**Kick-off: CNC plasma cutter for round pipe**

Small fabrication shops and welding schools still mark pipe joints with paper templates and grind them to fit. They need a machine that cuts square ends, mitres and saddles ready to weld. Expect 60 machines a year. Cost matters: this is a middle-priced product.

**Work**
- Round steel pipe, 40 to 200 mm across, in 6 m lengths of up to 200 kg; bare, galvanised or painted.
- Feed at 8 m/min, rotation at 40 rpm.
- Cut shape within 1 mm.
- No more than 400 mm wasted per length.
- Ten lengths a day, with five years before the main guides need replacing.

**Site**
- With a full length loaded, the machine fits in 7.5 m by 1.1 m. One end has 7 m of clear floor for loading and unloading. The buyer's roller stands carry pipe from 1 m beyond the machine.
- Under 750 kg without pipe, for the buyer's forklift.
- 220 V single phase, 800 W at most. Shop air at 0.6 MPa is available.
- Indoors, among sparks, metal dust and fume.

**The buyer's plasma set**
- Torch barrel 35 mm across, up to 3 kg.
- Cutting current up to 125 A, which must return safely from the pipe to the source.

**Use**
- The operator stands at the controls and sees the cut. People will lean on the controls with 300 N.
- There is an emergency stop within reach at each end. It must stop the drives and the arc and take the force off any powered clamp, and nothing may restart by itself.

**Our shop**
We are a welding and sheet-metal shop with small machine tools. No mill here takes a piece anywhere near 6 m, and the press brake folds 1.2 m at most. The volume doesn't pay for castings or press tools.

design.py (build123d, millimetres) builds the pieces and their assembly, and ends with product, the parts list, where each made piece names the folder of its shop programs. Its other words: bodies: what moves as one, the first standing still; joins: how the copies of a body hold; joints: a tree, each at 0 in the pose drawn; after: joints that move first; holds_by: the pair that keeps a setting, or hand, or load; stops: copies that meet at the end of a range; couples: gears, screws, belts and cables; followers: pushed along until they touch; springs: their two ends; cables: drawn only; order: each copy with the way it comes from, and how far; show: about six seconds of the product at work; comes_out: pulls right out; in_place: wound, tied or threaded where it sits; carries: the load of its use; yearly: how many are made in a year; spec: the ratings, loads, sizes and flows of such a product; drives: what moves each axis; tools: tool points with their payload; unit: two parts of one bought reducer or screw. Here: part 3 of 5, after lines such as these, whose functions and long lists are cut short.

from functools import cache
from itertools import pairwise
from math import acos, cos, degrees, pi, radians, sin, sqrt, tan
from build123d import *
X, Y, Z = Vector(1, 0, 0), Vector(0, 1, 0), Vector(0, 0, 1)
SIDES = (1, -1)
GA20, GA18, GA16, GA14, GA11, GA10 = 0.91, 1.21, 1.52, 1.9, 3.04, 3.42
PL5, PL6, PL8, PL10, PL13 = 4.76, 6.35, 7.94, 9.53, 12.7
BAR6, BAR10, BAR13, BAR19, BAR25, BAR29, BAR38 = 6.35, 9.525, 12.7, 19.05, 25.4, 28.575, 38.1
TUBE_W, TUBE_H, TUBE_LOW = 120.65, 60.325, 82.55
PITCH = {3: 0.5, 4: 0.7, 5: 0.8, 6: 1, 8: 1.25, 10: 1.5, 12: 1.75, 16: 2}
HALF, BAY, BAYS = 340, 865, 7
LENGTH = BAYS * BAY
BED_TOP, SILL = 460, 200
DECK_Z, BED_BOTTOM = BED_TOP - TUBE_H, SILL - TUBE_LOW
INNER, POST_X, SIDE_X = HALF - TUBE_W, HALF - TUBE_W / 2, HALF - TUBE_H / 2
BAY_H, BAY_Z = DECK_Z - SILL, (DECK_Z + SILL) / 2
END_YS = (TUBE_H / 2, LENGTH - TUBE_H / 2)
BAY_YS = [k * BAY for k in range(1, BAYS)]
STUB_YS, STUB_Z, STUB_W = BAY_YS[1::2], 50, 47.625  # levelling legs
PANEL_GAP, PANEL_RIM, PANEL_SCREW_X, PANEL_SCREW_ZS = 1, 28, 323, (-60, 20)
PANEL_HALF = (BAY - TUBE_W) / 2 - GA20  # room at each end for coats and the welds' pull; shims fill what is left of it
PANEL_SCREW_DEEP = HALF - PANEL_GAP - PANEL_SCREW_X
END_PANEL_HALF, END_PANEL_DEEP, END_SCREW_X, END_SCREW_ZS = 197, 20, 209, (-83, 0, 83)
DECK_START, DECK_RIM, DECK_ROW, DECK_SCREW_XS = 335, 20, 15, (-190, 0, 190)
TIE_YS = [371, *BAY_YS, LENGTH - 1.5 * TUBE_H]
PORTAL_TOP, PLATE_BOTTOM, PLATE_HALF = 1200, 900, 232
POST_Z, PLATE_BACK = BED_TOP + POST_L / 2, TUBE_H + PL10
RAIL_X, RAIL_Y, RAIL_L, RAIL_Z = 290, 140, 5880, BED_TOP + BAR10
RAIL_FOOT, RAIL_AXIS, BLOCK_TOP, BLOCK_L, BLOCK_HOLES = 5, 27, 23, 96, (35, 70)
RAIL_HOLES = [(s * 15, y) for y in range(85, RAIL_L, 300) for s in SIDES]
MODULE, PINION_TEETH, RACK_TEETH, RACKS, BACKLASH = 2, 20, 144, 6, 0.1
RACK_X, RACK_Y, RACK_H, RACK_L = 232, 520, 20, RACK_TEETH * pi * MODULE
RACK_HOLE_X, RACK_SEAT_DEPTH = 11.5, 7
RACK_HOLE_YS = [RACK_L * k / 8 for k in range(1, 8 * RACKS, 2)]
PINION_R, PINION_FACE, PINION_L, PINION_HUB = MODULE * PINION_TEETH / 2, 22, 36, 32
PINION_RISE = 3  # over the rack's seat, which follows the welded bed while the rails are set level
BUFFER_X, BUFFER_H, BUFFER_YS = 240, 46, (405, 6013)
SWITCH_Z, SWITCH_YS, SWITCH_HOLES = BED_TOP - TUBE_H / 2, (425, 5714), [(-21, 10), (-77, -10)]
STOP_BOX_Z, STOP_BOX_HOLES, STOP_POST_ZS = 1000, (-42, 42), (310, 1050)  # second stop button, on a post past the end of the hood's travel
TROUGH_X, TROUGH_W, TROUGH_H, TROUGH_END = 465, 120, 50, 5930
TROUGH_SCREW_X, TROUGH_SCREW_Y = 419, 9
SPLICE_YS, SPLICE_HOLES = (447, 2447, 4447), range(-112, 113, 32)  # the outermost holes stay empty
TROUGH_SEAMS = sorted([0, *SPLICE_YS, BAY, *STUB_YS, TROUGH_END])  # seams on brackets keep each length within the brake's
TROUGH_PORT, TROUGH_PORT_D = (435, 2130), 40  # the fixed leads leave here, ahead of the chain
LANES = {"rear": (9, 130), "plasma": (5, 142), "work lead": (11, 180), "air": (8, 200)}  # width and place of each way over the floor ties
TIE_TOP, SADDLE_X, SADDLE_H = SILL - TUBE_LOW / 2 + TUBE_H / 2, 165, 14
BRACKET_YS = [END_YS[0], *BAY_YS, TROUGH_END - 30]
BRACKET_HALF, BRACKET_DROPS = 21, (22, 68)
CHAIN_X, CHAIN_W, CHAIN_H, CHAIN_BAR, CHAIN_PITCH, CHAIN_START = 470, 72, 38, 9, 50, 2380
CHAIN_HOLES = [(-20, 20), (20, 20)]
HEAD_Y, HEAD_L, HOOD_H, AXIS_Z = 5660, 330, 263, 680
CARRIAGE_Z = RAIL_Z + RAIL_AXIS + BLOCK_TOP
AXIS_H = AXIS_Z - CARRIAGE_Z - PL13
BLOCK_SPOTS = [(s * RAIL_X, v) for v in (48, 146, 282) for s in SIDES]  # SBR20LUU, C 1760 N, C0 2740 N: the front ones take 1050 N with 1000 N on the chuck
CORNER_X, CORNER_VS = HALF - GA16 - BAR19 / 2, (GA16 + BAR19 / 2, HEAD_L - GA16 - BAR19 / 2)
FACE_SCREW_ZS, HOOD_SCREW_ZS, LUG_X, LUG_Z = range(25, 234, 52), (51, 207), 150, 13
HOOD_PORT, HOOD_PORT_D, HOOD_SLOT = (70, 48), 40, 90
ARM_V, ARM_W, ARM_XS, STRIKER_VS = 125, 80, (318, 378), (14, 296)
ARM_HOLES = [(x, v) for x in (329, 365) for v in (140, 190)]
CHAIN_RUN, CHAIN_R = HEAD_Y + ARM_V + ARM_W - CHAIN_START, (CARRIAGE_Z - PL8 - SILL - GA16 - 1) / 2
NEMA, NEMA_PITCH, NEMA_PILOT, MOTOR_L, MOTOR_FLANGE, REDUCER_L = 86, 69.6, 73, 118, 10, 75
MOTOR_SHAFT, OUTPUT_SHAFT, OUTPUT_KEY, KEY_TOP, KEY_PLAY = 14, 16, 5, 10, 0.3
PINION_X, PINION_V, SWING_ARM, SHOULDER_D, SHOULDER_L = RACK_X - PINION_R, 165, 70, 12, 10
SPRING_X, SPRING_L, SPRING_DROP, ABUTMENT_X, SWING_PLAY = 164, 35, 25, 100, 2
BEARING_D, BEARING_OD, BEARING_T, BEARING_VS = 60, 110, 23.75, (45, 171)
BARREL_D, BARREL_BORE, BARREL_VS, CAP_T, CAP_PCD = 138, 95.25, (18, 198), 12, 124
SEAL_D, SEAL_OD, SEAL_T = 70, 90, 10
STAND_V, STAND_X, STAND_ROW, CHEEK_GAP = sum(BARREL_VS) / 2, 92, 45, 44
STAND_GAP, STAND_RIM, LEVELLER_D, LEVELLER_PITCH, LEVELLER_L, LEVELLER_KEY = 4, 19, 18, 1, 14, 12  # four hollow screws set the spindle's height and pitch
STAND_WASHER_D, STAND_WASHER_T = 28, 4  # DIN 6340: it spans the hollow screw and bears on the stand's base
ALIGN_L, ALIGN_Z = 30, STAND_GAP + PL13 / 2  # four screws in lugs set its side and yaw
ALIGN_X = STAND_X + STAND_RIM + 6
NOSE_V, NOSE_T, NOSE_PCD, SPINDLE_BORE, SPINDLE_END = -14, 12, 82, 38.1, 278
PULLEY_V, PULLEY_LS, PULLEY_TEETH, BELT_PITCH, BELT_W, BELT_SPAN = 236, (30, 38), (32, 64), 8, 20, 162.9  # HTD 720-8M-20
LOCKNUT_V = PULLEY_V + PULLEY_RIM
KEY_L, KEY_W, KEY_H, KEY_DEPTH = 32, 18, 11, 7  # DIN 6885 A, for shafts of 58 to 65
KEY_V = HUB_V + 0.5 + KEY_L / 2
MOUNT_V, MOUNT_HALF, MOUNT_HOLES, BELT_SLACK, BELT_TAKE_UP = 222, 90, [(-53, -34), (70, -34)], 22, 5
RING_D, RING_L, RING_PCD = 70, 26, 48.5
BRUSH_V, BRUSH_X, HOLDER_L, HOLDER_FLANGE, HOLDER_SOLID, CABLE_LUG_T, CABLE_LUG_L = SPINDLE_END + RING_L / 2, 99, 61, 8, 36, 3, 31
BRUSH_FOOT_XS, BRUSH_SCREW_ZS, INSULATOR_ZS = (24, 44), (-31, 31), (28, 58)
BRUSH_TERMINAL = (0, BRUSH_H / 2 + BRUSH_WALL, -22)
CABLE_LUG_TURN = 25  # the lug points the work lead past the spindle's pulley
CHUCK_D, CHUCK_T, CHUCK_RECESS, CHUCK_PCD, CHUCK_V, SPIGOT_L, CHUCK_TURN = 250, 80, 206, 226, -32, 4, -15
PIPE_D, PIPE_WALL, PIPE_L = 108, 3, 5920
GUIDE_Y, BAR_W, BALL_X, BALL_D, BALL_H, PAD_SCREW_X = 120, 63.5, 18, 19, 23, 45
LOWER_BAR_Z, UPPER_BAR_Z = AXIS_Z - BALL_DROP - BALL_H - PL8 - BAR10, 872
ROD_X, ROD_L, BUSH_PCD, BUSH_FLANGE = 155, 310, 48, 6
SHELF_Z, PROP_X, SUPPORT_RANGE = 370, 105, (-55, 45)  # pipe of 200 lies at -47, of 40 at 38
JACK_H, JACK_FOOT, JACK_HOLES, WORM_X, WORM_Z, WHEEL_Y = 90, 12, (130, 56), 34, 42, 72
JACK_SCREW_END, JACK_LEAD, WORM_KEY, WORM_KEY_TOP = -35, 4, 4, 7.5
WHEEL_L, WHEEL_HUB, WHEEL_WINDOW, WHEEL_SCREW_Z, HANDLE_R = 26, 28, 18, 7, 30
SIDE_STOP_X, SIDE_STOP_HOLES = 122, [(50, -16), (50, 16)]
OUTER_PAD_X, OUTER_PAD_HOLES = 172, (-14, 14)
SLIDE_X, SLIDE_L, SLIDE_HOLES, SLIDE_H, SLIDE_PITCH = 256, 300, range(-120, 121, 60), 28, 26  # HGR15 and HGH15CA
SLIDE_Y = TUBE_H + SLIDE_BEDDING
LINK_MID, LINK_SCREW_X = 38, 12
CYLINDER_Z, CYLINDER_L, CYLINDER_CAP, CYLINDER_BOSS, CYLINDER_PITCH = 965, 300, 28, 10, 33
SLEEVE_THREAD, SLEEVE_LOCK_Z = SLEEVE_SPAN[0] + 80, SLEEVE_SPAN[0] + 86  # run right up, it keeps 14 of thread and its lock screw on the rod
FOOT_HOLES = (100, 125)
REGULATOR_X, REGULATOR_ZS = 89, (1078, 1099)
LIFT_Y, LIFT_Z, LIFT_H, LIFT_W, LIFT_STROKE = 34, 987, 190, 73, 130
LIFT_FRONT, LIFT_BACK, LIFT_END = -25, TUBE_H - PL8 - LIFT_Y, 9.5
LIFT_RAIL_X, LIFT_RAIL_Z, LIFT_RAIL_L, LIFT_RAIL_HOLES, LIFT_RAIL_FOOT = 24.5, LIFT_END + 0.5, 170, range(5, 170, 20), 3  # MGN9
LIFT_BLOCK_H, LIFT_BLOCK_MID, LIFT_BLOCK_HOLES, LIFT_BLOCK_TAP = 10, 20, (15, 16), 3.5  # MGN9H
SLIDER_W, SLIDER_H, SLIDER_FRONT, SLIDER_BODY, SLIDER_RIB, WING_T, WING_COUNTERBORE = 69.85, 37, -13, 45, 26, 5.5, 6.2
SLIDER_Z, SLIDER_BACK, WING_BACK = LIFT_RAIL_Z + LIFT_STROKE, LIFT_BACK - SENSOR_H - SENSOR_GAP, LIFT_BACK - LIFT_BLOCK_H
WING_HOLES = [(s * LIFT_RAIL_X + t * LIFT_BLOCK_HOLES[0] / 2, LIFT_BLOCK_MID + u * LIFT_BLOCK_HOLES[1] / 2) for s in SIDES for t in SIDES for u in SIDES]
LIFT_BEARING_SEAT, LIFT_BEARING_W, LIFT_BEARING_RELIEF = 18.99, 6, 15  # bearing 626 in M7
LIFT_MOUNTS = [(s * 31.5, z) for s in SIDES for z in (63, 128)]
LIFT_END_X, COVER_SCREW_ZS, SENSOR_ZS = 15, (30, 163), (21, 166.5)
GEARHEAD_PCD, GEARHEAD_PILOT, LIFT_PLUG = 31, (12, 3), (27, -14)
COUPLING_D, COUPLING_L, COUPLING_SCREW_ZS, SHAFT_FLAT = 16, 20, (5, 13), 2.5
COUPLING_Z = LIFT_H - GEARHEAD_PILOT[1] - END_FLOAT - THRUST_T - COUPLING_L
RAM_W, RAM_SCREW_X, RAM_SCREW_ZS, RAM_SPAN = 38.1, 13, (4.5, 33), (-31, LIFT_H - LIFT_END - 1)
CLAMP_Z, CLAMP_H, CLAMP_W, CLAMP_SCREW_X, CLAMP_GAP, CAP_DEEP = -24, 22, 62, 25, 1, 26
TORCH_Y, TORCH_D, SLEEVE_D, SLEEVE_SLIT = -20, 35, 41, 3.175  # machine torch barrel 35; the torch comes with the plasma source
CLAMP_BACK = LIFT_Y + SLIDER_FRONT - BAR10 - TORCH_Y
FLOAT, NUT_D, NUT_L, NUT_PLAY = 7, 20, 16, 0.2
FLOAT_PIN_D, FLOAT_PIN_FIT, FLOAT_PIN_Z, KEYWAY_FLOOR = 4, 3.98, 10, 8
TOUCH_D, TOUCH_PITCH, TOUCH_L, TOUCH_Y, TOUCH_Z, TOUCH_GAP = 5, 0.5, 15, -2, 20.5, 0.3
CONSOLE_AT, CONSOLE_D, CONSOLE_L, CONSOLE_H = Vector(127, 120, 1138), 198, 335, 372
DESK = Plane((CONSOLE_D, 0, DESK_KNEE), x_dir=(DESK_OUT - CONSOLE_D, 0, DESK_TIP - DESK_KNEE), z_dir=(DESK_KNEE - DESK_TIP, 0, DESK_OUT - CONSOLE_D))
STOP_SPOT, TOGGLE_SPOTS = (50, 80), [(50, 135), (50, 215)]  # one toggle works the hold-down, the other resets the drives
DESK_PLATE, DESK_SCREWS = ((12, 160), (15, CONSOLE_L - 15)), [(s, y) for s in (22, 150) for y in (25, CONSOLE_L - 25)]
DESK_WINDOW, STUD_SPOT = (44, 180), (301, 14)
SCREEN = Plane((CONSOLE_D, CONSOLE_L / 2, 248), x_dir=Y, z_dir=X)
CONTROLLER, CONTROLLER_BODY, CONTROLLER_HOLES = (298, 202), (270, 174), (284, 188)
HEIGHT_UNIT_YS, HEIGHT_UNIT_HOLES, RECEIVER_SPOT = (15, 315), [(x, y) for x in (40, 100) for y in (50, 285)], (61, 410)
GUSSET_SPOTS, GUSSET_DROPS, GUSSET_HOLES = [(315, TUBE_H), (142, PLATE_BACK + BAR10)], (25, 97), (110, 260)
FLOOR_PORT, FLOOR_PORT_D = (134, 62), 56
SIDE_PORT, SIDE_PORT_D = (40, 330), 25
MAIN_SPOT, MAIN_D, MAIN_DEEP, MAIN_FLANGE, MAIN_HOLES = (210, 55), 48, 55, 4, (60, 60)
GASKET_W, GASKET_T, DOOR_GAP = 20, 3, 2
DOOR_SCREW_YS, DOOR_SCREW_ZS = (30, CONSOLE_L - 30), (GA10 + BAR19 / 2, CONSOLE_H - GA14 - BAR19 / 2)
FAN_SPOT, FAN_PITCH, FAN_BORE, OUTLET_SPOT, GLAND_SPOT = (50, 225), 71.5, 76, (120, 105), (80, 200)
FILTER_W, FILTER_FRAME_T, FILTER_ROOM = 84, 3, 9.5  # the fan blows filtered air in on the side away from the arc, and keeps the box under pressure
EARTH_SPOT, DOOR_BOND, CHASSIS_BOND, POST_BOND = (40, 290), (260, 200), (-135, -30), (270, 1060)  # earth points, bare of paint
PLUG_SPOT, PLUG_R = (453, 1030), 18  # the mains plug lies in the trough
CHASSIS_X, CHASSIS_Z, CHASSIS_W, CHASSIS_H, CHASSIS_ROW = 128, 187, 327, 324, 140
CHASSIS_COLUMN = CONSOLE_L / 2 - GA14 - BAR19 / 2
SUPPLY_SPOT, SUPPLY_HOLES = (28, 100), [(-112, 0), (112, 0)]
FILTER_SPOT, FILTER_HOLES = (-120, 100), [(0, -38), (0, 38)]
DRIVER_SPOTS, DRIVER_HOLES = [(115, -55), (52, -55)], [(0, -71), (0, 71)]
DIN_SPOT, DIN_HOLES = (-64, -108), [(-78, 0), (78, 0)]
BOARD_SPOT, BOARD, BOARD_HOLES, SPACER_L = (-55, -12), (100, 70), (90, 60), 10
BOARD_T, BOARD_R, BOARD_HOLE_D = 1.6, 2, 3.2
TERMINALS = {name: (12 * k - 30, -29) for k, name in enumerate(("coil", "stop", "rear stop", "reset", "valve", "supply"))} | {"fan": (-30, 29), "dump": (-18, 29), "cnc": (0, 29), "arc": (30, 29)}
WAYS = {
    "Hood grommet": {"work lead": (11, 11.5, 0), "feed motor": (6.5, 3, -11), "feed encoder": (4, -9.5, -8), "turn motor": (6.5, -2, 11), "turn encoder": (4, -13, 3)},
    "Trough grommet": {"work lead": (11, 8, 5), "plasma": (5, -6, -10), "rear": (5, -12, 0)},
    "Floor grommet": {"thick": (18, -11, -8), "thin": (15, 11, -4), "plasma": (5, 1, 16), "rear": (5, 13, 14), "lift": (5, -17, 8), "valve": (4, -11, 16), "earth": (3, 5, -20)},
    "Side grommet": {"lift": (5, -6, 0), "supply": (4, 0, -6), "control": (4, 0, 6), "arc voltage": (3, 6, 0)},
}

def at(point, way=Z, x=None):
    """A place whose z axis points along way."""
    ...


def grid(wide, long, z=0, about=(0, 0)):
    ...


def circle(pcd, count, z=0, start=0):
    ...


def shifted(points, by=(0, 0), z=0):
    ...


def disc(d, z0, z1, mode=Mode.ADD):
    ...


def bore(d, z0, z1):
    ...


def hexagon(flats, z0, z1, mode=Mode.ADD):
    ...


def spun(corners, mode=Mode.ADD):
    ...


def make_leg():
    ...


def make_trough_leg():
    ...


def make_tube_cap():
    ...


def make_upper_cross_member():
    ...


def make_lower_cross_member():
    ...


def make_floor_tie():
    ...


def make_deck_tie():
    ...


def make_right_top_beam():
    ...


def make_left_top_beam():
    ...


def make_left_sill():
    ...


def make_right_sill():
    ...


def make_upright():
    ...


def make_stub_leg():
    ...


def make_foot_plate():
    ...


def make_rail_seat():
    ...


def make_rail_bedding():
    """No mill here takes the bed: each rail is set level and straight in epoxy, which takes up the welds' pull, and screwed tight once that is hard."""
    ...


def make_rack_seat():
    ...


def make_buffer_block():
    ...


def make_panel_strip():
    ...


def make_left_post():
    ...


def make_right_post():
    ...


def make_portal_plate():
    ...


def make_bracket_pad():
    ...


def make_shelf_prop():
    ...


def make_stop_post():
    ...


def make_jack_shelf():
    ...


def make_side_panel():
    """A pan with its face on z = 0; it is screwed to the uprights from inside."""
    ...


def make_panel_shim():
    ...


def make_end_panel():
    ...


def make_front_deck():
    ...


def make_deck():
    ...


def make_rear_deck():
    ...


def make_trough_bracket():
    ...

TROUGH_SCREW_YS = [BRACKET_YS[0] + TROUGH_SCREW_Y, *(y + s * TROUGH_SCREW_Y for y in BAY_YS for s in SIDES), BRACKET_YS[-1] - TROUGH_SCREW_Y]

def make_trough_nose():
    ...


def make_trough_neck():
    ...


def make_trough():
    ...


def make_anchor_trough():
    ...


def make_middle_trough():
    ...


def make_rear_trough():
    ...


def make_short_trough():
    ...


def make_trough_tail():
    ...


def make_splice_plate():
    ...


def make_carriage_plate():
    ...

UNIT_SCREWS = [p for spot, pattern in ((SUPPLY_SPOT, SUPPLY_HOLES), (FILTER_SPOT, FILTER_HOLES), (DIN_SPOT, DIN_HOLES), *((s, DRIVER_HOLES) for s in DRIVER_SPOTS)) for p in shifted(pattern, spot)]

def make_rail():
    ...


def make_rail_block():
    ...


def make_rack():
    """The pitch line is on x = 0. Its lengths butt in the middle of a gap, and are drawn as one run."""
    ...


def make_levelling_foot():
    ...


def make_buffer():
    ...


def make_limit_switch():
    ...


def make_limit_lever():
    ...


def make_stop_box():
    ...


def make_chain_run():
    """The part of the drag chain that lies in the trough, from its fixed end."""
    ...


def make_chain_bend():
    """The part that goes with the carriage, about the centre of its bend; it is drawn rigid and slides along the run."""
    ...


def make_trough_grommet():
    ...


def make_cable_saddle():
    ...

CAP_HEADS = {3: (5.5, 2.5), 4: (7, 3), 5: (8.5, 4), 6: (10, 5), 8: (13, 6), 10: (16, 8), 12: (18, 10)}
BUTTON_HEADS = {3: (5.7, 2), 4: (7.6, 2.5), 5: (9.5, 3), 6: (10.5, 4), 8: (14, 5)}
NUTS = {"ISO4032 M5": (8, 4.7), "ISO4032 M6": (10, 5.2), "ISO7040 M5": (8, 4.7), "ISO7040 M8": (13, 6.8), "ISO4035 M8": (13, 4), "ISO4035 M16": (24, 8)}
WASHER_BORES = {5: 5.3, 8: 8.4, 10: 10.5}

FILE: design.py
@cache
def make_fastener(name):
    kind, size = name.split()
    d, length = (int(v) for v in (size.lstrip("M") + "x0").split("x")[:2])
    with BuildPart() as piece:
        if name in NUTS:
            hexagon(NUTS[name][0], 0, NUTS[name][1])
            if kind == "ISO7040":
                disc(1.5 * d, 0, NUTS[name][1] + 0.3 * d)
            bore(d, 0, 2 * d)
        elif kind == "ISO7089":
            disc(2 * d, 0, d / 5)
            bore(WASHER_BORES[d], 0, d / 5)
        elif kind == "ISO2338":
            disc(d, 0, length)
            chamfer(piece.edges().filter_by(GeomType.CIRCLE), d / 10)
        else:
            disc(d, -length, 0)
        if kind == "ISO4762":
            disc(CAP_HEADS[d][0], 0, d)
            hexagon(CAP_HEADS[d][1], 0.45 * d, d, Mode.SUBTRACT)
        elif kind == "ISO7380":
            r, high = BUTTON_HEADS[d][0] / 2, 0.55 * d
            spun([(0, 0), (r, 0), (r, 0.15 * high), (0.9 * r, 0.4 * high), (0.48 * r, high), (0, high)])
            hexagon(BUTTON_HEADS[d][1], 0.3 * high, high, Mode.SUBTRACT)
        elif kind == "ISO10642":
            spun([(0, 0), (0, -1.12 * d), (1.12 * d, 0)])
            hexagon(BUTTON_HEADS[d][1], -0.44 * d, 0, Mode.SUBTRACT)
        elif kind == "ISO4017":
            hexagon(13, 0, 5.3)
        elif kind == "ISO4026":
            hexagon(d / 2, -0.45 * d, 0, Mode.SUBTRACT)
    return piece.part


# Where the copies stand


def on(frames, points, way=Z):
    """Places at points of one frame or of several, with z along way."""
    return [frame * at(p, way) for frame in (frames if isinstance(frames, list) else [frames]) for p in points]


ABOUT, OVER = Rot(0, 0, 180), Rot(0, 180, 0)
ENDS = [Location(), Pos(0, LENGTH, 0) * ABOUT]
STUBS = [Pos(s * SIDE_X, y, 0) for y in STUB_YS for s in SIDES]
RAILS = [Pos(s * RAIL_X, RAIL_Y, RAIL_Z) for s in SIDES]
RACK = Pos(RACK_X, RACK_Y, RAIL_Z)
BUFFERS = [Pos(BUFFER_X, y, BED_TOP) * turn for y, turn in zip(BUFFER_YS, (Location(), ABOUT))]
SIDE_PANELS = [at((s * (HALF - PANEL_GAP), (k + 0.5) * BAY, BAY_Z), -X * s, -Y * s) for s in SIDES for k in range(BAYS)]
END_PANELS = on(ENDS, [(0, 0, BAY_Z)], Y)
DECK_ROWS = [TIE_YS[0] - DECK_ROW, *(y + s * DECK_ROW for y in BAY_YS for s in SIDES), TIE_YS[-1] - DECK_ROW]
BRACKETS = [Pos(HALF, y, SILL) for y in BRACKET_YS]
SPLICES = [at((TROUGH_X + s * TROUGH_W / 2, y, SILL + TROUGH_H / 2), X * s) for y in SPLICE_YS for s in SIDES]
TROUGHS = ["Trough nose", "Trough neck", "Trough", "Anchor trough", "Middle trough", "Rear trough", "Short trough", "Trough tail"]
SADDLES = [Pos(SADDLE_X, y, TIE_TOP) for y in BAY_YS]
SWITCHES = [at((s * HALF, y, SWITCH_Z), X * s, Y * s) for s, y in zip(SIDES, SWITCH_YS)]
STOP_POST = Pos(-HALF - BAR25 / 2, LENGTH, 0)
STOP_BOX = STOP_POST * at((0, 0, STOP_BOX_Z), Y, Z)
CHAIN = Pos(CHAIN_X, CHAIN_START, SILL + GA16)

CARRIAGE = Pos(0, HEAD_Y, CARRIAGE_Z)
BEND = CARRIAGE * Pos(CHAIN_X, ARM_V + ARM_W, -PL8 - CHAIN_R)
TABLE = CARRIAGE * Pos(0, 0, PL13)
SWING = CARRIAGE * Pos(PINION_X, PINION_V, -SHOULDER_L)
SPRING = CARRIAGE * at((0, PINION_V + SWING_ARM, -SPRING_DROP), X)
PINION_TURN = degrees((HEAD_Y + PINION_V - RACK_Y) % (pi * MODULE) / PINION_R)
PINION_AT = Pos(PINION_X, HEAD_Y + PINION_V, RAIL_Z + PINION_RISE) * Rot(0, 0, -PINION_TURN)
AXIS = at((0, HEAD_Y, AXIS_Z), Y)
SPUN = AXIS * Rot(0, 0, CHUCK_TURN)
REDUCERS = [SWING * at((0, 0, PL10), -Z), AXIS * Pos(-BELT_SPAN, 0, MOUNT_V)]
MOTORS = [reducer * Pos(0, 0, -REDUCER_L) for reducer in REDUCERS]
MOUNT = TABLE * Pos(-BELT_SPAN, MOUNT_V, 0)
MOTOR_PULLEY = AXIS * Pos(-BELT_SPAN, 0, PULLEY_V)
BEARINGS = [AXIS * at((0, 0, v), way) for v, way in zip(BEARING_VS, (-Z, Z))]
CAPS = [AXIS * at((0, 0, v), way) for v, way in zip(BARREL_VS, (-Z, Z))]
STAND = TABLE * Pos(0, STAND_V, 0)
LEVELLERS = on(STAND, grid(2 * STAND_X, 2 * STAND_ROW))
ALIGNERS = [STAND * turn * Pos(ALIGN_X, s * STAND_ROW, 0) for turn in (Location(), ABOUT) for s in SIDES]
BRUSH, BRUSH_FOOT = TABLE * at((BRUSH_X, BRUSH_V, AXIS_H), X), TABLE * Pos(BRUSH_X + BAR13, BRUSH_V, 0)
CABLE_LUG = BRUSH * at(BRUSH_TERMINAL, Y, Z) * Rot(0, 0, CABLE_LUG_TURN)
HOOD_FACES = [TABLE * at((0, 0, 0), -Y), TABLE * at((0, HEAD_L, 0), Y, -X)]

JACK = Pos(0, GUIDE_Y, SHELF_Z)
WORM = JACK * at((WORM_X, 0, WORM_Z), Y)
WHEEL = WORM * Pos(0, 0, WHEEL_Y)
BUSHES = on(JACK, [(s * ROD_X, 0, 0) for s in SIDES])
LOWER_BAR, UPPER_BAR = Pos(0, GUIDE_Y, LOWER_BAR_Z), Pos(0, GUIDE_Y, UPPER_BAR_Z)
PADS = [LOWER_BAR * Pos(0, 0, BAR10), UPPER_BAR * OVER]
SIDE_STOPS = [PADS[0] * turn * Pos(SIDE_STOP_X, 0, 0) for turn in (Location(), ABOUT)]
OUTER_PADS = on(PADS[1], [(s * OUTER_PAD_X, 0, 0) for s in SIDES])
SLIDES = [Pos(s * SLIDE_X, SLIDE_Y, POST_Z) for s in SIDES]
LINKS = [Pos(s * SLIDE_X, SLIDE_Y + SLIDE_H, UPPER_BAR_Z + BAR10) for s in SIDES]
CYLINDER = Pos(0, GUIDE_Y, CYLINDER_Z)
FEET = [CYLINDER, CYLINDER * Pos(0, 0, CYLINDER_L) * OVER]
AIR_SET = Pos(REGULATOR_X, PLATE_BACK, REGULATOR_ZS[0])

LIFT = Pos(0, LIFT_Y, LIFT_Z)
LIFT_TOP, SLIDER = LIFT * Pos(0, 0, LIFT_H), LIFT * Pos(0, 0, SLIDER_Z)
LIFT_RAILS = [LIFT * Pos(s * LIFT_RAIL_X, LIFT_BACK, LIFT_RAIL_Z) * ABOUT for s in SIDES]
SENSORS = [LIFT * at((0, LIFT_BACK, z), -Y, -X * s) for z, s in zip(SENSOR_ZS, SIDES)]  # heads toward the ends of the stroke
CLAMP = Pos(0, TORCH_Y, LIFT_Z + CLAMP_Z)

CONSOLE = Pos(CONSOLE_AT)
GUSSETS = [Pos(x, y, CONSOLE_AT.Z) * Rot(0, 0, 90) for x, y in GUSSET_SPOTS]
FACE, SLOPE = CONSOLE * SCREEN.location, CONSOLE * DESK.location
DESK_TOP = SLOPE * Pos(0, 0, GA16)
DOOR, FAN_SIDE = CONSOLE * at((-DOOR_GAP, 0, 0), X), CONSOLE * at((0, CONSOLE_L, 0), -Y)
MAIN = FAN_SIDE * at((*MAIN_SPOT, 0), -Z)
FILTERS = [FAN_SIDE * at((*FAN_SPOT, 0), -Z), DOOR * at((*OUTLET_SPOT, -GA16), -Z)]
RECEIVER = CONSOLE * at((RECEIVER_SPOT[0], HEIGHT_UNIT_YS[0], RECEIVER_SPOT[1]), -Y)
FAN = CONSOLE * at((FAN_SPOT[0], CONSOLE_L - GA14, FAN_SPOT[1]), -Y)
CHASSIS = CONSOLE * at((CHASSIS_X - PL5, CONSOLE_L / 2, CHASSIS_Z), -X, -Y)
EARTHS = on(CONSOLE, shifted([EARTH_SPOT], z=GA10)) + on(DOOR, shifted([DOOR_BOND]))
PLUG = at((*PLUG_SPOT, SILL + GA16 + PLUG_R), Y)
DIN, PCB = CHASSIS * Pos(*DIN_SPOT), CHASSIS * Pos(*BOARD_SPOT, SPACER_L)

PLACES = {
    # Weldment
    "Trough leg": [Pos(POST_X, END_YS[0], 0)],
    "Leg": [Pos(-POST_X, END_YS[0], 0), *(Pos(s * POST_X, END_YS[1], 0) * ABOUT for s in SIDES)],
    "Tube cap": [Pos(s * POST_X, y, z) for z in (0, BED_TOP - GA11) for y in END_YS for s in SIDES] + [Pos(s * POST_X, END_YS[0], PORTAL_TOP - GA11) for s in SIDES],
    "Upper cross member": [Pos(0, y, SWITCH_Z) for y in END_YS],
    "Lower cross member": [Pos(0, y, SILL - TUBE_LOW / 2) for y in END_YS],
    "Right sill": [Pos(SIDE_X, 0, SILL - TUBE_LOW / 2)],
    "Left sill": [Pos(-SIDE_X, 0, SILL - TUBE_LOW / 2)],
    "Upright": [Pos(0, y, BAY_Z) * turn * Pos(SIDE_X, 0, 0) for y in BAY_YS for turn in (Location(), ABOUT)],
    "Floor tie": [Pos(0, y, SILL - TUBE_LOW / 2) for y in (GUIDE_Y, *BAY_YS)],
    "Deck tie": [Pos(0, y, DECK_Z - TUBE_H / 2) for y in TIE_YS],
    "Right top beam": [Pos(POST_X, 0, SWITCH_Z)],
    "Left top beam": [Pos(-POST_X, 0, SWITCH_Z)],
    "Stub leg": on(STUBS, [(0, 0, STUB_Z)]),
    "Foot plate": on(STUBS, [(0, 0, STUB_Z)]),
    "Rail seat": on(RAILS, [(0, 0, -BAR10)]),
    "Rack seat": [Pos(RACK_X + RACK_HOLE_X, RACK_Y, BED_TOP)],
    "Buffer block": BUFFERS,
    "Panel strip": [end * Pos(0, END_PANEL_DEEP + GA16, BAY_Z) * turn * Pos(INNER, 0, 0) for end in ENDS for turn in (Location(), OVER)],
    "Right post": [Pos(POST_X, END_YS[0], POST_Z)],
    "Left post": [Pos(-POST_X, END_YS[0], POST_Z)],
    "Portal plate": [Pos(0, TUBE_H, PLATE_BOTTOM)],
    "Bracket pad": GUSSETS[1:],
    "Shelf prop": [Pos(s * PROP_X, GUIDE_Y, 0) for s in SIDES],
    "Jack shelf": [JACK],
    "Stop post": [STOP_POST],
    # On the bed
    "Levelling foot": STUBS,
    "Foot nut": on(STUBS, [(0, 0, STUB_Z - PL10)], -Z),
    "Side panel": SIDE_PANELS,
    "Panel shim": [panel * at((s * PANEL_HALF, 0, PANEL_SCREW_DEEP), X * s) for panel in SIDE_PANELS for s in SIDES],

    "Side panel screw": [p for s in SIDES for p in on(SIDE_PANELS, [(s * (PANEL_HALF - GA16), y, PANEL_SCREW_DEEP) for y in PANEL_SCREW_ZS], -X * s)],
    "End panel": END_PANELS,
    "End panel screw": on(END_PANELS, [(s * END_SCREW_X, y, END_PANEL_DEEP) for s in SIDES for y in END_SCREW_ZS], -Z),
    "Front deck": [Pos(0, TIE_YS[0], DECK_Z)],
    "Deck": [Pos(0, y, DECK_Z) for y in BAY_YS[:-1]],
    "Rear deck": [Pos(0, BAY_YS[-1], DECK_Z)],
    "Deck screw": [Pos(x, y, DECK_Z + GA16) for y in DECK_ROWS for x in DECK_SCREW_XS],
    "Rail bedding": RAILS,
    "Rail": RAILS,
    "Rail screw": on(RAILS, shifted(RAIL_HOLES, z=RAIL_FOOT)),
    "Rack": [RACK],
    "Rack screw": on(RACK, [(RACK_HOLE_X, y, RACK_H - RACK_SEAT_DEPTH) for y in RACK_HOLE_YS]),
    "Buffer": on(BUFFERS, [(0, 0, BUFFER_H)], Y),
    "Limit switch": SWITCHES,
    "Limit lever": SWITCHES,
    "Switch screw": on(SWITCHES, shifted(SWITCH_HOLES, z=25)),
    "Stop box": [STOP_BOX],
    "Stop box screw": on(STOP_BOX, [(x, 0, 4) for x in STOP_BOX_HOLES]),
    "Trough bracket": BRACKETS,
    "Bracket screw": on(BRACKETS, [(GA11, 0, -drop) for drop in BRACKET_DROPS], X),
    **{name: [Pos(TROUGH_X, y, SILL)] for name, y in zip(TROUGHS, TROUGH_SEAMS)},
    "Trough screw": [Pos(TROUGH_SCREW_X, y, SILL + GA16) for y in TROUGH_SCREW_YS],
    "Splice plate": SPLICES,
    "Splice screw": on(SPLICES, [(y, 0, -GA16) for y in SPLICE_HOLES[1:-1]], -Z),
    "Splice nut": on(SPLICES, [(y, 0, GA16) for y in SPLICE_HOLES[1:-1]]),
    "Trough grommet": [Pos(*TROUGH_PORT, SILL)],
    "Cable saddle": SADDLES,
    "Saddle screw": on(SADDLES, [(0, 0, SADDLE_H)]),
    "Chain run": [CHAIN],
    "Chain bend": [BEND],
    "Anchor screw": on(CHAIN, shifted(CHAIN_HOLES, z=-GA16), -Z),
    # Carriage
    "Rail block": on(CARRIAGE, shifted(BLOCK_SPOTS, z=-BLOCK_TOP)),
    "Block screw": on(TABLE, [p for spot in BLOCK_SPOTS for p in grid(*BLOCK_HOLES, about=spot)]),
    "Carriage plate": [CARRIAGE],
    "Corner post": on(TABLE, [(s * CORNER_X, v, 0) for v in CORNER_VS for s in SIDES]),
    "Panel lug": on(TABLE, [(s * LUG_X, CORNER_VS[0], 0) for s in SIDES]),
    "Slot guard": on(TABLE, [(0, GA16 + 0.5, 0)]),
    "Striker": on(CARRIAGE, [(BUFFER_X, v, 0) for v in STRIKER_VS]),
    "Spring abutment": on(CARRIAGE, [(ABUTMENT_X, PINION_V + SWING_ARM, 0)]),
    "Spring lug": on(CARRIAGE, [(SPRING_X, PINION_V + SWING_ARM, 0)]),
    "Spring screw": on(SPRING, [(0, 0, ABUTMENT_X)], -Z),
    "Spring nut": on(SPRING, [(0, 0, SPRING_X - SPRING_L - 1.6)], -Z),
    "Spring washer": on(SPRING, [(0, 0, SPRING_X - SPRING_L)], -Z),
    "Mesh spring": on(SPRING, [(0, 0, SPRING_X - SPRING_L)]),
    "Swing plate": [SWING],
    "Pinion guard": [SWING],
    "Shoulder screw": on(SWING, [(PINION_R, -s * SWING_ARM, 0) for s in SIDES], -Z),
    "Reducer case": REDUCERS,
    "Reducer input": REDUCERS,
    "Reducer output": [REDUCERS[0] * Rot(0, 0, PINION_TURN), REDUCERS[1]],
    "Feed reducer screw": on(REDUCERS[0], [(x, y, PL10 + GA16 * (x < 0)) for x, y, _ in grid(NEMA_PITCH, NEMA_PITCH)]),
    "Turn reducer screw": on(REDUCERS[1], grid(NEMA_PITCH, NEMA_PITCH, PL6)),
    "Stepper stator": MOTORS,
    "Stepper rotor": MOTORS,
    "Stepper encoder": MOTORS,
    "Stepper screw": on(MOTORS, grid(NEMA_PITCH, NEMA_PITCH, -MOTOR_FLANGE), -Z),
    "Pinion": [PINION_AT],
    "Motor pulley": [MOTOR_PULLEY],
    "Hub set screw": on(PINION_AT, [(KEY_TOP + 6, 0, (PINION_FACE + PINION_L) / 2)], X) + on(MOTOR_PULLEY, [(KEY_TOP + 6, 0, PULLEY_LS[0] - 3.5)], X),
    "Chain arm": [CARRIAGE],
    "Arm screw": on(TABLE, shifted(ARM_HOLES)),
    "Chain screw": on(CARRIAGE, shifted(CHAIN_HOLES, (CHAIN_X, ARM_V))),
    "Hood": [TABLE],
    "Hood front": HOOD_FACES[:1],
    "Hood back": HOOD_FACES[1:],
    "Hood screw": on(HOOD_FACES, [(s * CORNER_X, z, 0) for s in SIDES for z in FACE_SCREW_ZS]) + on(HOOD_FACES[0], [(s * LUG_X, LUG_Z, 0) for s in SIDES])
    + [TABLE * at((s * HALF, v, z), X * s) for s in SIDES for v in CORNER_VS for z in HOOD_SCREW_ZS],
    "Hood grommet": on(TABLE, [(HALF, *HOOD_PORT)], -X),
    # Spindle
    "Stand base": on(STAND, [(0, 0, STAND_GAP)]),
    "Stand cheek": [TABLE * at((0, STAND_V + s * CHEEK_GAP / 2, AXIS_H), -Y) for s in SIDES],
    "Levelling screw": LEVELLERS,
    "Stand washer": on(LEVELLERS, [(0, 0, STAND_GAP + PL13)]),
    "Stand screw": on(LEVELLERS, [(0, 0, STAND_GAP + PL13 + STAND_WASHER_T)]),
    "Aligning lug": ALIGNERS,
    "Aligning nut": on(ALIGNERS, [(BAR13, 0, ALIGN_Z)], X),
    "Aligning screw": on(ALIGNERS, [(STAND_X + STAND_RIM + ALIGN_L - ALIGN_X, 0, ALIGN_Z)], X),
    "Barrel": [AXIS],
    "Bearing cup": BEARINGS,
    "Bearing cone": BEARINGS,
    "Bearing cap": CAPS,
    "Lip seal": on(CAPS, [(0, 0, CAP_T - SEAL_T)]),
    "Cap screw": on(CAPS, circle(CAP_PCD, 4, CAP_T, 45)),
    "Spindle": [SPUN],
    "Spacer": [SPUN],
    "Spindle key": [SPUN * at((BEARING_D / 2 - KEY_DEPTH, 0, KEY_V), X, Z)],
    "Spindle pulley": on(SPUN, [(0, 0, LOCKNUT_V)], -Z),
    "Locknut": on(SPUN, [(0, 0, LOCKNUT_V)]),
    "Slip ring": on(SPUN, [(0, 0, SPINDLE_END)]),
    "Ring screw": on(SPUN, circle(RING_PCD, 4, SPINDLE_END + RING_L, 45)),
    "Back plate": [SPUN],
    "Nose screw": on(SPUN, circle(NOSE_PCD, 6, CHUCK_V - SPIGOT_L), -Z),
    "Chuck": on(SPUN, [(0, 0, CHUCK_V)]),
    "Chuck jaw": [SPUN * Rot(0, 0, a) * Pos(PIPE_D / 2, 0, CHUCK_V - CHUCK_T) for a in (0, 120, 240)],
    "Chuck screw": on(SPUN, circle(CHUCK_PCD, 3, NOSE_V, 60)),
    "Pipe": on(SPUN, [(0, 0, CHUCK_V - CHUCK_T)]),
    "Motor mount": [MOUNT],
    "Mount washer": on(MOUNT, shifted(MOUNT_HOLES, z=PL6)),
    "Mount screw": on(MOUNT, shifted(MOUNT_HOLES, z=PL6 + 1.6)),
    "Belt": on(AXIS, [(0, 0, PULLEY_V)]),
    "Brush bracket": [BRUSH_FOOT],
    "Brush insulator": [BRUSH_FOOT],
    "Insulator screw": on(BRUSH_FOOT, [(-BAR13, 0, z) for z in INSULATOR_ZS], -X),
    "Brush foot screw": on(BRUSH_FOOT, [(x, 0, PL5) for x in BRUSH_FOOT_XS]),
    "Brush holder": [BRUSH],
    "Carbon brush": [BRUSH],
    "Brush screw": on(BRUSH, [(0, z, BAR13) for z in BRUSH_SCREW_ZS]),
    "Cable lug": [CABLE_LUG],
    "Terminal screw": on(CABLE_LUG, [(0, 0, CABLE_LUG_T)]),
    # Pipe guide
    "Jack housing": [JACK],
    "Jack screw": [JACK],
    "Jack wheel": [JACK],
    "Jack worm": [WORM],
    "Jack foot screw": on(JACK, grid(*JACK_HOLES, JACK_FOOT)),
    "Handwheel": [WHEEL],
    "Wheel handle": on(WHEEL, [(HANDLE_R, 0, WHEEL_L)]),
    "Wheel set screw": on(WHEEL, [(WORM_KEY_TOP + 6, 0, WHEEL_SCREW_Z)], X),
    "Guide bush": BUSHES,
    "Bush screw": on(BUSHES, circle(BUSH_PCD, 3, BUSH_FLANGE, 90)),
    "Guide rod": on(LOWER_BAR, [(s * ROD_X, 0, 0) for s in SIDES]),
    "Lower bar": [LOWER_BAR],
    "Bar screw": on(LOWER_BAR, [(x, 0, BAR10) for x in (-ROD_X, 0, ROD_X)]),
    "Ball pad": PADS,
    "Pad screw": on(PADS, [(s * PAD_SCREW_X, 0, PL8) for s in SIDES]),
    "Ball unit": on(PADS, [(s * BALL_X, 0, PL8) for s in SIDES]),
    "Side stop": SIDE_STOPS,
    "Side stop screw": on(SIDE_STOPS, shifted(SIDE_STOP_HOLES, z=GA11)),
    "Upper bar": [UPPER_BAR],
    "Outer pad": OUTER_PADS,
    "Outer pad screw": on(OUTER_PADS, [(x, 0, PL5) for x in OUTER_PAD_HOLES]),
    "Slide bedding": SLIDES,
    "Slide rail": SLIDES,
    "Slide rail screw": on(SLIDES, [(0, 9.7, z) for z in SLIDE_HOLES], Y),
    "Slide block": on(LINKS, [(0, -SLIDE_H, LINK_MID)]),
    "Guide link": LINKS,
    "Link screw": on(LINKS, [(x, BAR25, LINK_MID + z) for x, z, _ in grid(SLIDE_PITCH, SLIDE_PITCH)], Y),
    "Link foot screw": on(LINKS, [(s * LINK_SCREW_X, BAR25 / 2, -BAR10) for s in SIDES], -Z),
    "Floating joint": on(UPPER_BAR, [(0, 0, BAR10)]),
    "Cylinder": [CYLINDER],
    "Piston rod": [CYLINDER],
    "Stop sleeve": [CYLINDER],
    "Sleeve set screw": on(CYLINDER, [(0, 11, SLEEVE_LOCK_Z)], Y),
    "Solenoid valve": [CYLINDER],
    "Cylinder foot": FEET,
    "Foot screw": on(FEET, [(0, PLATE_BACK - GUIDE_Y + PL5, z) for z in FOOT_HOLES], Y),
    "Cylinder screw": on(FEET, [(s * CYLINDER_PITCH / 2, -CYLINDER_PITCH / 2, -PL5) for s in SIDES], -Z),
    "Air regulator": [AIR_SET],
    "Dump valve": [AIR_SET],
    "Regulator screw": [at((REGULATOR_X, PLATE_BACK + 2, z), Y) for z in REGULATOR_ZS],
    # Torch lift
    "Lift back": on(LIFT, [(0, LIFT_BACK, 0)]),
    "Lift mount washer": [at((x, PLATE_BACK, LIFT_Z + z), Y) for x, z in LIFT_MOUNTS],
    "Lift mount screw": [at((x, PLATE_BACK + 1, LIFT_Z + z), Y) for x, z in LIFT_MOUNTS],
    "Lift bottom": on(LIFT, [(0, 0, LIFT_END)]),
    "Lift top": [LIFT_TOP * Pos(0, 0, -LIFT_END) * OVER],
    "Lift end screw": on(LIFT, [(s * LIFT_END_X, LIFT_BACK + PL8, z) for z in (LIFT_END / 2, LIFT_H - LIFT_END / 2) for s in SIDES], Y),
    "Lift rail": LIFT_RAILS,
    "Lift rail screw": on(LIFT_RAILS, [(0, LIFT_RAIL_FOOT, z) for z in LIFT_RAIL_HOLES], Y),
    "Lift block": on(LIFT_RAILS, [(0, 0, LIFT_STROKE + LIFT_BLOCK_MID)]),
    "Lift bearing outer": on(LIFT, [(0, 0, LIFT_END - LIFT_BEARING_W)]),
    "Lift bearing inner": on(LIFT, [(0, 0, LIFT_END - LIFT_BEARING_W)]),
    "Lift screw": [LIFT],
    "Lift coupling": on(LIFT, [(0, 0, COUPLING_Z)]),
    "Thrust washer": on(LIFT, [(0, 0, COUPLING_Z + COUPLING_L)]),
    "Coupling screw": on(LIFT, [(0, -SHAFT_FLAT - 5, COUPLING_Z + z) for z in COUPLING_SCREW_ZS], -Y),
    "Lift gearhead": [LIFT_TOP],
    "Lift motor": [LIFT_TOP],
    "Lift motor bell": [LIFT_TOP],
    "Lift motor shaft": [LIFT_TOP],
    "Gearhead screw": on(LIFT_TOP, circle(GEARHEAD_PCD, 4, -LIFT_END, 45), -Z),
    "Lift plug": on(LIFT_TOP, shifted([LIFT_PLUG])),
    "Lift sensor": SENSORS,
    "Sensor screw": on(SENSORS, [(0, 0, 2.5)]),
    "Lift cover": [LIFT],
    "Cover screw": [LIFT * at((s * (LIFT_W / 2 + GA18), LIFT_BACK + PL8 / 2, z), X * s) for s in SIDES for z in COVER_SCREW_ZS],
    "Slider": [SLIDER],
    "Slider screw": on(SLIDER, [(x, WING_BACK - WING_T, z) for x, z in WING_HOLES], -Y),
    "Lift nut": on(SLIDER, [(0, 0, FLOAT)]),
    "Float pin": on(SLIDER, [(0, -KEYWAY_FLOOR - 0.3, FLOAT_PIN_Z)], -Y),
    "Touch sensor": on(SLIDER, [(NUT_D / 2 + TOUCH_GAP, TOUCH_Y, TOUCH_Z)], X),
    "Sensor nut": on(SLIDER, [(SLIDER_BODY / 2, TOUCH_Y, TOUCH_Z)], X),
    "Ram": on(LIFT, [(0, SLIDER_FRONT, 0)]),
    "Ram screw": on(SLIDER, [(s * RAM_SCREW_X, SLIDER_FRONT - BAR10, z) for s in SIDES for z in RAM_SCREW_ZS], -Y),
    "Torch clamp": [CLAMP],
    "Clamp cap": [CLAMP],
    "Torch sleeve": [CLAMP],
    "Clamp screw": on(CLAMP, [(s * RAM_SCREW_X, CLAMP_BACK + BAR10, CLAMP_H / 2) for s in SIDES], Y),
    "Clamp stud": on(CLAMP, [(s * CLAMP_SCREW_X, -58.5, CLAMP_H / 2) for s in SIDES], -Y),
    "Clamp nut": on(CLAMP, [(s * CLAMP_SCREW_X, -CAP_DEEP, CLAMP_H / 2) for s in SIDES], -Y),
    # Console
    "Console bracket": GUSSETS,
    "Gusset screw": on(GUSSETS[0], [(GA11, 0, -drop) for drop in GUSSET_DROPS], X),
    "Inner gusset screw": on(GUSSETS[1], [(GA11, 0, -drop) for drop in GUSSET_DROPS], X),
    "Console screw": on(GUSSETS, [(x, 0, -GA11) for x in GUSSET_HOLES], -Z),
    "Console floor": [CONSOLE],
    "Console front": [CONSOLE],
    "Console side": on(CONSOLE, [(0, GA14, 0)], -Y),
    "Console fan side": [FAN_SIDE],
    "Door strip": on(CONSOLE, [(0, 0, z) for z in DOOR_SCREW_ZS]),
    "Chassis strip": on(CONSOLE, [(CHASSIS_X, CONSOLE_L / 2 - s * CHASSIS_COLUMN, CHASSIS_Z) for s in SIDES]),
    "Console door": [DOOR],
    "Door screw": on(DOOR, [(y, z, -GA16) for y in DOOR_SCREW_YS for z in DOOR_SCREW_ZS], -Z),
    "Door gasket": [DOOR],
    "Side grommet": on(FAN_SIDE, shifted([SIDE_PORT])),
    "Main switch": [MAIN],
    "Main switch knob": [MAIN],
    "Main switch screw": on(MAIN, grid(*MAIN_HOLES, MAIN_FLANGE)),
    "Floor grommet": on(CONSOLE, shifted([FLOOR_PORT])),
    "Gland": on(CONSOLE, shifted([GLAND_SPOT]), -Z),
    "Mains plug": [PLUG],
    "Earth screw": [earth * at((0, 0, -sheet), -Z) for earth, sheet in zip(EARTHS, (GA10, GA16))],
    "Earth nut": EARTHS,
    "Earth locknut": on(EARTHS, [(0, 0, NUTS["ISO4032 M5"][1])]),  # the wires' ring lugs lie between the two nuts
    "Bond screw": on(CHASSIS, shifted([CHASSIS_BOND])) + [at((POST_BOND[0], TUBE_H, POST_BOND[1]), Y)],
    "Controller": [FACE],
    "Controller screen": [FACE],
    "Controller screw": on(FACE, grid(*CONTROLLER_HOLES, 8)),
    "Height controller": on(CONSOLE, [(0, 0, CONSOLE_H)]),
    "Roof screw": on(CONSOLE, shifted(HEIGHT_UNIT_HOLES, z=CONSOLE_H - GA14), -Z),
    "Remote receiver": [RECEIVER],
    "Desk plate": [SLOPE],
    "Desk screw": on(DESK_TOP, shifted(DESK_SCREWS)),
    "Desk stud": on(CONSOLE, shifted([STUD_SPOT], z=-12), -Z),
    "Stop button": on(DESK_TOP, shifted([STOP_SPOT])),
    "Stop button nut": on(SLOPE, shifted([STOP_SPOT]), -Z),
    "Drive switch": on(DESK_TOP, shifted(TOGGLE_SPOTS)),
    "Drive switch nut": on(DESK_TOP, shifted(TOGGLE_SPOTS)),
    "Fan": [FAN],
    "Filter frame": FILTERS,
    "Filter mat": FILTERS,
    "Filter cover": FILTERS,
    "Fan screw": on(FILTERS[0], grid(FAN_PITCH, FAN_PITCH, FILTER_FRAME_T)),
    "Outlet screw": on(FILTERS[1], grid(FAN_PITCH, FAN_PITCH, FILTER_FRAME_T)),
    "Chassis": [CHASSIS],
    "Chassis screw": on(CHASSIS, grid(2 * CHASSIS_COLUMN, 2 * CHASSIS_ROW)),
    "Drive supply": on(CHASSIS, shifted([SUPPLY_SPOT])),
    "Mains filter": on(CHASSIS, shifted([FILTER_SPOT])),
    "Stepper driver": on(CHASSIS, shifted(DRIVER_SPOTS)),
    "DIN rail": [DIN],
    "Unit screw": on(CHASSIS * Pos(0, 0, 1.5), UNIT_SCREWS),
    "Breaker": on(DIN, [(-53, 0, 0)]),
    "Contactor": on(DIN, [(-16, 0, 0)]),
    "Control supply": on(DIN, [(23, 0, 0)]),
    "Terminal block": on(DIN, [(57, 0, 0)]),
    "Relay board": [PCB],
    "Board spacer": on(PCB, grid(*BOARD_HOLES, -SPACER_L)),
    "Board screw": on(PCB, grid(*BOARD_HOLES, BOARD_T)),
}

RIVETED = {  # screws that go into rivet nuts: the nut, the thickness under the screw's head, and the pieces that the nuts are set in
    "Switch screw": ("Small rivet nut", 25, ["Right top beam", "Left top beam"]),
    "Saddle screw": ("Small rivet nut", SADDLE_H, [f"Floor tie-{k + 2}" for k in range(len(SADDLES))]),
    "Trough screw": ("Small rivet nut", GA16, [f"Trough bracket-{(k + 3) // 2}" for k in range(len(TROUGH_SCREW_YS))]),
    "Controller screw": ("Small rivet nut", 8, ["Console front"]),
    "Desk screw": ("Small rivet nut", GA16, ["Console front"]),
    "Main switch screw": ("Small rivet nut", MAIN_FLANGE, ["Console fan side"]),
    "Outlet screw": ("Small rivet nut", FILTER_FRAME_T, ["Console door"]),
    "Bracket screw": ("Large rivet nut", GA11, ["Trough leg"] + ["Right sill"] * BAYS),
    "Gusset screw": ("Large rivet nut", GA11, ["Right post"]),
    "Console screw": ("Large rivet nut", GA11, ["Console floor"]),
}
NUTS_OF = {}
for screws, (nuts, grip, _) in RIVETED.items():
    before = PLACES.get(nuts, [])
    PLACES[nuts] = before + on(PLACES[screws], [(0, 0, -grip)])
    NUTS_OF[screws] = [f"{nuts}-{k + 1}" for k in range(len(before), len(PLACES[nuts]))]

FASTENERS = {name: size for size, names in {
    "ISO4762 M3x8": ["Lift rail screw", "Slider screw"],
    "ISO4762 M4x6": ["Unit screw", "Bond screw"],
    "ISO4762 M4x8": ["Roof screw"],
    "ISO4762 M4x10": ["Chassis screw"],
    "ISO4762 M4x12": ["Regulator screw"],
    "ISO4762 M4x16": ["Slide rail screw", "Clamp screw", "Stop box screw"],
    "ISO4762 M4x25": ["Saddle screw"],
    "ISO4762 M4x30": ["Link screw"],
    "ISO4762 M4x35": ["Switch screw", "Ring screw"],
    "ISO4762 M5x8": ["End panel screw"],
    "ISO4762 M5x14": ["Rail screw"],
    "ISO4762 M5x16": ["Bush screw", "Lift mount screw"],
    "ISO4762 M5x20": ["Brush screw"],
    "ISO4762 M6x12": ["Brush foot screw", "Side stop screw", "Outer pad screw", "Foot screw"],
    "ISO4762 M6x16": ["Turn reducer screw", "Pad screw", "Cylinder screw", "Chain screw", "Bracket screw", "Gusset screw", "Console screw"],
    "ISO4762 M6x20": ["Rack screw", "Block screw", "Feed reducer screw", "Stepper screw", "Arm screw", "Link foot screw", "Inner gusset screw", "Insulator screw"],
    "ISO4762 M8x20": ["Mount screw", "Jack foot screw"],
    "ISO4762 M10x35": ["Stand screw"],
    "ISO4762 M12x35": ["Chuck screw"],
    "ISO7380 M3x6": ["Cover screw", "Board screw"],
    "ISO7380 M3x8": ["Sensor screw"],
    "ISO7380 M4x6": ["Deck screw"],
    "ISO7380 M4x8": ["Side panel screw"],
    "ISO7380 M4x10": ["Door screw"],
    "ISO7380 M4x12": ["Trough screw", "Desk screw"],
    "ISO7380 M4x16": ["Controller screw", "Fan screw", "Outlet screw", "Main switch screw"],
    "ISO7380 M5x16": ["Earth screw"],
    "ISO7380 M6x10": ["Hood screw", "Anchor screw", "Splice screw"],
    "ISO7380 M6x20": ["Cap screw"],
    "ISO10642 M3x16": ["Lift end screw", "Gearhead screw"],
    "ISO10642 M4x16": ["Ram screw"],
    "ISO10642 M8x20": ["Bar screw"],
    "ISO10642 M8x30": ["Nose screw"],
    "ISO4026 M3x5": ["Coupling screw"],
    "ISO4026 M4x6": ["Wheel set screw"],
    "ISO4026 M4x16": ["Desk stud"],
    "ISO4026 M5x6": ["Hub set screw"],
    "ISO4017 M8x16": ["Terminal screw"],
    "ISO4017 M8x30": ["Aligning screw"],
    "ISO4017 M8x80": ["Spring screw"],
    "ROD M5x70": ["Clamp stud"],
    "ISO2338 4x14": ["Float pin"],
    "ISO4032 M5": ["Clamp nut", "Earth nut"],
    "ISO4032 M6": ["Splice nut"],
    "ISO7040 M5": ["Earth locknut"],
    "ISO7040 M8": ["Spring nut"],
    "ISO4035 M8": ["Aligning nut"],
    "ISO4035 M16": ["Foot nut"],
    "ISO7089 M5": ["Lift mount washer"],
    "ISO7089 M8": ["Spring washer", "Mount washer"],
}.items() for name in names}


def placed(name, piece=None):
    """The copies of a piece; a standard fastener is drawn from its size."""
    return [place * (piece or make_fastener(FASTENERS[name])) for place in PLACES[name]]


def each(*names):
    """The names of all copies of these pieces; a name with its number stands for itself."""
    return [copy for name in names for copy in ([f"{name}-{k + 1}" for k in range(len(PLACES[name]))] if name in PLACES else [name])]


def put(way, travel, *names):
    """One step for each name, or list of copies."""
    return [{"put": each(*name) if isinstance(name, list) else each(name), "from": way, "travel": travel} for name in names]


def driven(*names, travel=45):
    """Steps that bring copies in along their own axes, those of one direction together."""
    ways = {}
    for copy in each(*names):
        piece, _, number = copy.rpartition("-")
        way = PLACES[piece][int(number) - 1].z_axis.direction
        ways.setdefault((piece, *(round(v, 4) for v in way)), []).append(copy)
    return [{"put": copies, "from": key[1:], "travel": travel} for key, copies in ways.items()]


def group(name, way, travel, *steps):
    return [{"group": name, "steps": [step for some in steps for step in some]}, {"put": [f"@{name}"], "from": way, "travel": travel}]


def joined(how, first, second):
    """Joins between two lists of copies; the shorter list repeats."""
    a, b = (each(*v) if isinstance(v, list) else each(v) for v in (first, second))
    return [[a[k % len(a)], b[k % len(b)], how] for k in range(max(len(a), len(b)))]


def set_in(nuts, hosts):
    """Joins of rivet nuts, which are shared evenly among their pieces."""
    return [[nut, hosts[k * len(hosts) // len(nuts)], "crimp"] for k, nut in enumerate(nuts)]


def threads(d, points, way, depth, male=False, pitch=None):
    return [{"male": male, "d": d, "pitch": pitch or PITCH[d], "from": p, "to": Vector(p) + way * depth} for p in points]


def spot(frame, *point):
    return (frame * Pos(*point)).position


def run(frame, *points, body="frame"):
    """A stretch of a cable's way, given in one frame."""
    return [[body, spot(frame, *p)] for p in points]


def cable(d, *runs, finish="black rubber"):
    return {"d": d, "finish": finish, "through": [point for stretch in runs for point in stretch]}


def from_board(terminal, high):
    """Out of a terminal's mouth, and up clear of the relays."""
    x, y = TERMINALS[terminal]
    out = 1 if y > 0 else -1
    return run(PCB, (x, y, BOARD_T + 3), (x, y + 12 * out, 9), (x + 5, y + 16 * out, high - SPACER_L))


def from_stud(stud, angle):
    """Away from a ring lug between an earth stud's two nuts."""
    return run(stud * Rot(Z=angle), *[(r, 0, NUTS["ISO4032 M5"][1]) for r in (4, 14)])


def under_chassis(u, high):
    """Down beside the terminal blocks, and under the chassis to the front of the console."""
    return run(CHASSIS, (u, -85, high), (u, -145, high), (u, -170, 16), (u, -173, -6), (u, -160, -32))


def through(entry, way, *depths, body="frame"):
    """Straight through one way of a grommet."""
    _, x, y = WAYS[entry][way]
    return run(PLACES[entry][0], *[(x, y, z) for z in depths], body=body)


def out_of_floor(way):
    return through("Floor grommet", way, 6, 2, -6)


def to_height_controller(way):
    """Out of the console's fixed side, round its corner above the door, and into the back of the unit on the roof."""
    _, lane, rise = WAYS["Side grommet"][way]
    x, z, y = SIDE_PORT[0] + lane, SIDE_PORT[1] + rise, 225 - 4 * lane + 2 * rise
    outside = [(x - 14, CONSOLE_L + 32 + lane, z + 6), (-8, CONSOLE_L + 26 + lane, z + 28), (-24 - lane, CONSOLE_L - 20, z + 58), (-20 - lane, y + 26, CONSOLE_H + 28), (13, y, CONSOLE_H + 29)]
    return run(CONSOLE, (x, CONSOLE_L - 75, z - 18), (x, CONSOLE_L - 35, z - 2)) + through("Side grommet", way, 8, 1, -7) + run(CONSOLE, *outside)


def over_ties(way, ties):
    """Inside the bed, under the saddle on each floor tie."""
    d, x = LANES[way]
    return run(GROUND, *[(x, y + reach, TIE_TOP + d / 2) for y in ties for reach in (-90, -40, 40, 90)])

def into_bed(way):
    """Down through the trough's floor, under the sill, and rearward over the floor ties."""
    _, aside, along = WAYS["Trough grommet"][way]
    x, y, lane = TROUGH_PORT[0] + aside, TROUGH_PORT[1] + along, LANES[way][1]
    under = run(GROUND, (x - 12, y, 140), (x - 70, y + 10, 103), (275, y + 50, 103), (lane + 20, y + 170, 140), (lane, y + 300, TIE_TOP))
    return through("Trough grommet", way, 8, 1, -10) + under + over_ties(way, [tie for tie in BAY_YS if tie > y])


def out_of_bed(way):
    """Out under the far end of the bed."""
    d, x = LANES[way]
    return run(GROUND, (x, 5600, 170), (x - 30, 5920, 40), (x - 50, 6020, d))


def through_chain(way):
    """From the drag chain's fixed end, round its bend and through the grommet into the hood."""
    _, aside, drop = WAYS["Hood grommet"][way]
    r, lane, v = CHAIN_R - CHAIN_H / 2, -2 * aside, HOOD_PORT[0] + aside
    bend = [(lane, r * sin(radians(a)), -r * cos(radians(a))) for a in range(0, 181, 30)]
    rise = [(CHAIN_X + lane - 6, v + 12, -24), (CHAIN_X + lane - 35, v - 4, 18), (390, v, HOOD_PORT[1] - drop - 4)]
    return (run(CHAIN, *[(lane, y, CHAIN_H / 2) for y in (110, 200, 380)]) + run(BEND, (lane, -120, -r), *bend, (lane, -ARM_W, r), body="carriage")
            + run(TABLE, *rise, body="carriage") + through("Hood grommet", way, -14, 0, 20, body="carriage"))


if __name__ == "__main__":
    assembly = Compound(children=[
        *placed("Trough leg", make_trough_leg()),  # Trough leg
        *placed("Leg", make_leg()),  # Leg
        *placed("Tube cap", make_tube_cap()),  # Tube cap
        *placed("Upper cross member", make_upper_cross_member()),  # Upper cross member
        *placed("Lower cross member", make_lower_cross_member()),  # Lower cross member
        *placed("Right sill", make_right_sill()),  # Right sill
        *placed("Left sill", make_left_sill()),  # Left sill
        *placed("Upright", make_upright()),  # Upright
        *placed("Floor tie", make_floor_tie()),  # Floor tie
        *placed("Deck tie", make_deck_tie()),  # Deck tie
        *placed("Right top beam", make_right_top_beam()),  # Right top beam
        *placed("Left top beam", make_left_top_beam()),  # Left top beam
        *placed("Stub leg", make_stub_leg()),  # Stub leg
        *placed("Foot plate", make_foot_plate()),  # Foot plate
        *placed("Rail seat", make_rail_seat()),  # Rail seat
        *placed("Rack seat", make_rack_seat()),  # Rack seat
        *placed("Buffer block", make_buffer_block()),  # Buffer block
        *placed("Panel strip", make_panel_strip()),  # Panel strip
        *placed("Right post", make_right_post()),  # Right post
        *placed("Left post", make_left_post()),  # Left post
        *placed("Portal plate", make_portal_plate()),  # Portal plate
        *placed("Bracket pad", make_bracket_pad()),  # Bracket pad
        *placed("Shelf prop", make_shelf_prop()),  # Shelf prop
        *placed("Jack shelf", make_jack_shelf()),  # Jack shelf
        *placed("Stop post", make_stop_post()),  # Stop post
        *placed("Levelling foot", make_levelling_foot()),  # Levelling foot
        *placed("Foot nut"),  # Foot nut
        *placed("Side panel", make_side_panel()),  # Side panel
        *placed("Panel shim", make_panel_shim()),  # Panel shim
        *placed("Side panel screw"),  # Side panel screw
        *placed("End panel", make_end_panel()),  # End panel
        *placed("End panel screw"),  # End panel screw
        *placed("Front deck", make_front_deck()),  # Front deck
        *placed("Deck", make_deck()),  # Deck
        *placed("Rear deck", make_rear_deck()),  # Rear deck
        *placed("Deck screw"),  # Deck screw
        *placed("Rail bedding", make_rail_bedding()),  # Rail bedding
        *placed("Rail", make_rail()),  # Rail
        *placed("Rail screw"),  # Rail screw
        *placed("Rack", make_rack()),  # Rack
        *placed("Rack screw"),  # Rack screw
        *placed("Buffer", make_buffer()),  # Buffer
        *placed("Limit switch", make_limit_switch()),  # Limit switch
        *placed("Limit lever", make_limit_lever()),  # Limit lever
        *placed("Switch screw"),  # Switch screw
        *placed("Stop box", make_stop_box()),  # Stop box
        *placed("Stop box screw"),  # Stop box screw
        *placed("Trough bracket", make_trough_bracket()),  # Trough bracket
        *placed("Bracket screw"),  # Bracket screw
        *placed("Trough nose", make_trough_nose()),  # Trough nose
        *placed("Trough neck", make_trough_neck()),  # Trough neck
        *placed("Trough", make_trough()),  # Trough
        *placed("Anchor trough", make_anchor_trough()),  # Anchor trough
        *placed("Middle trough", make_middle_trough()),  # Middle trough
        *placed("Rear trough", make_rear_trough()),  # Rear trough
        *placed("Short trough", make_short_trough()),  # Short trough
        *placed("Trough tail", make_trough_tail()),  # Trough tail
        *placed("Trough screw"),  # Trough screw
        *placed("Splice plate", make_splice_plate()),  # Splice plate
        *placed("Splice screw"),  # Splice screw
        *placed("Splice nut"),  # Splice nut
        *placed("Trough grommet", make_trough_grommet()),  # Trough grommet
        *placed("Cable saddle", make_cable_saddle()),  # Cable saddle
        *placed("Saddle screw"),  # Saddle screw
        *placed("Chain run", make_chain_run()),  # Chain run
        *placed("Chain bend", make_chain_bend()),  # Chain bend
        *placed("Anchor screw"),  # Anchor screw
        *placed("Rail block", make_rail_block()),  # Rail block
        *placed("Block screw"),  # Block screw
        *placed("Carriage plate", make_carriage_plate()),  # Carriage plate
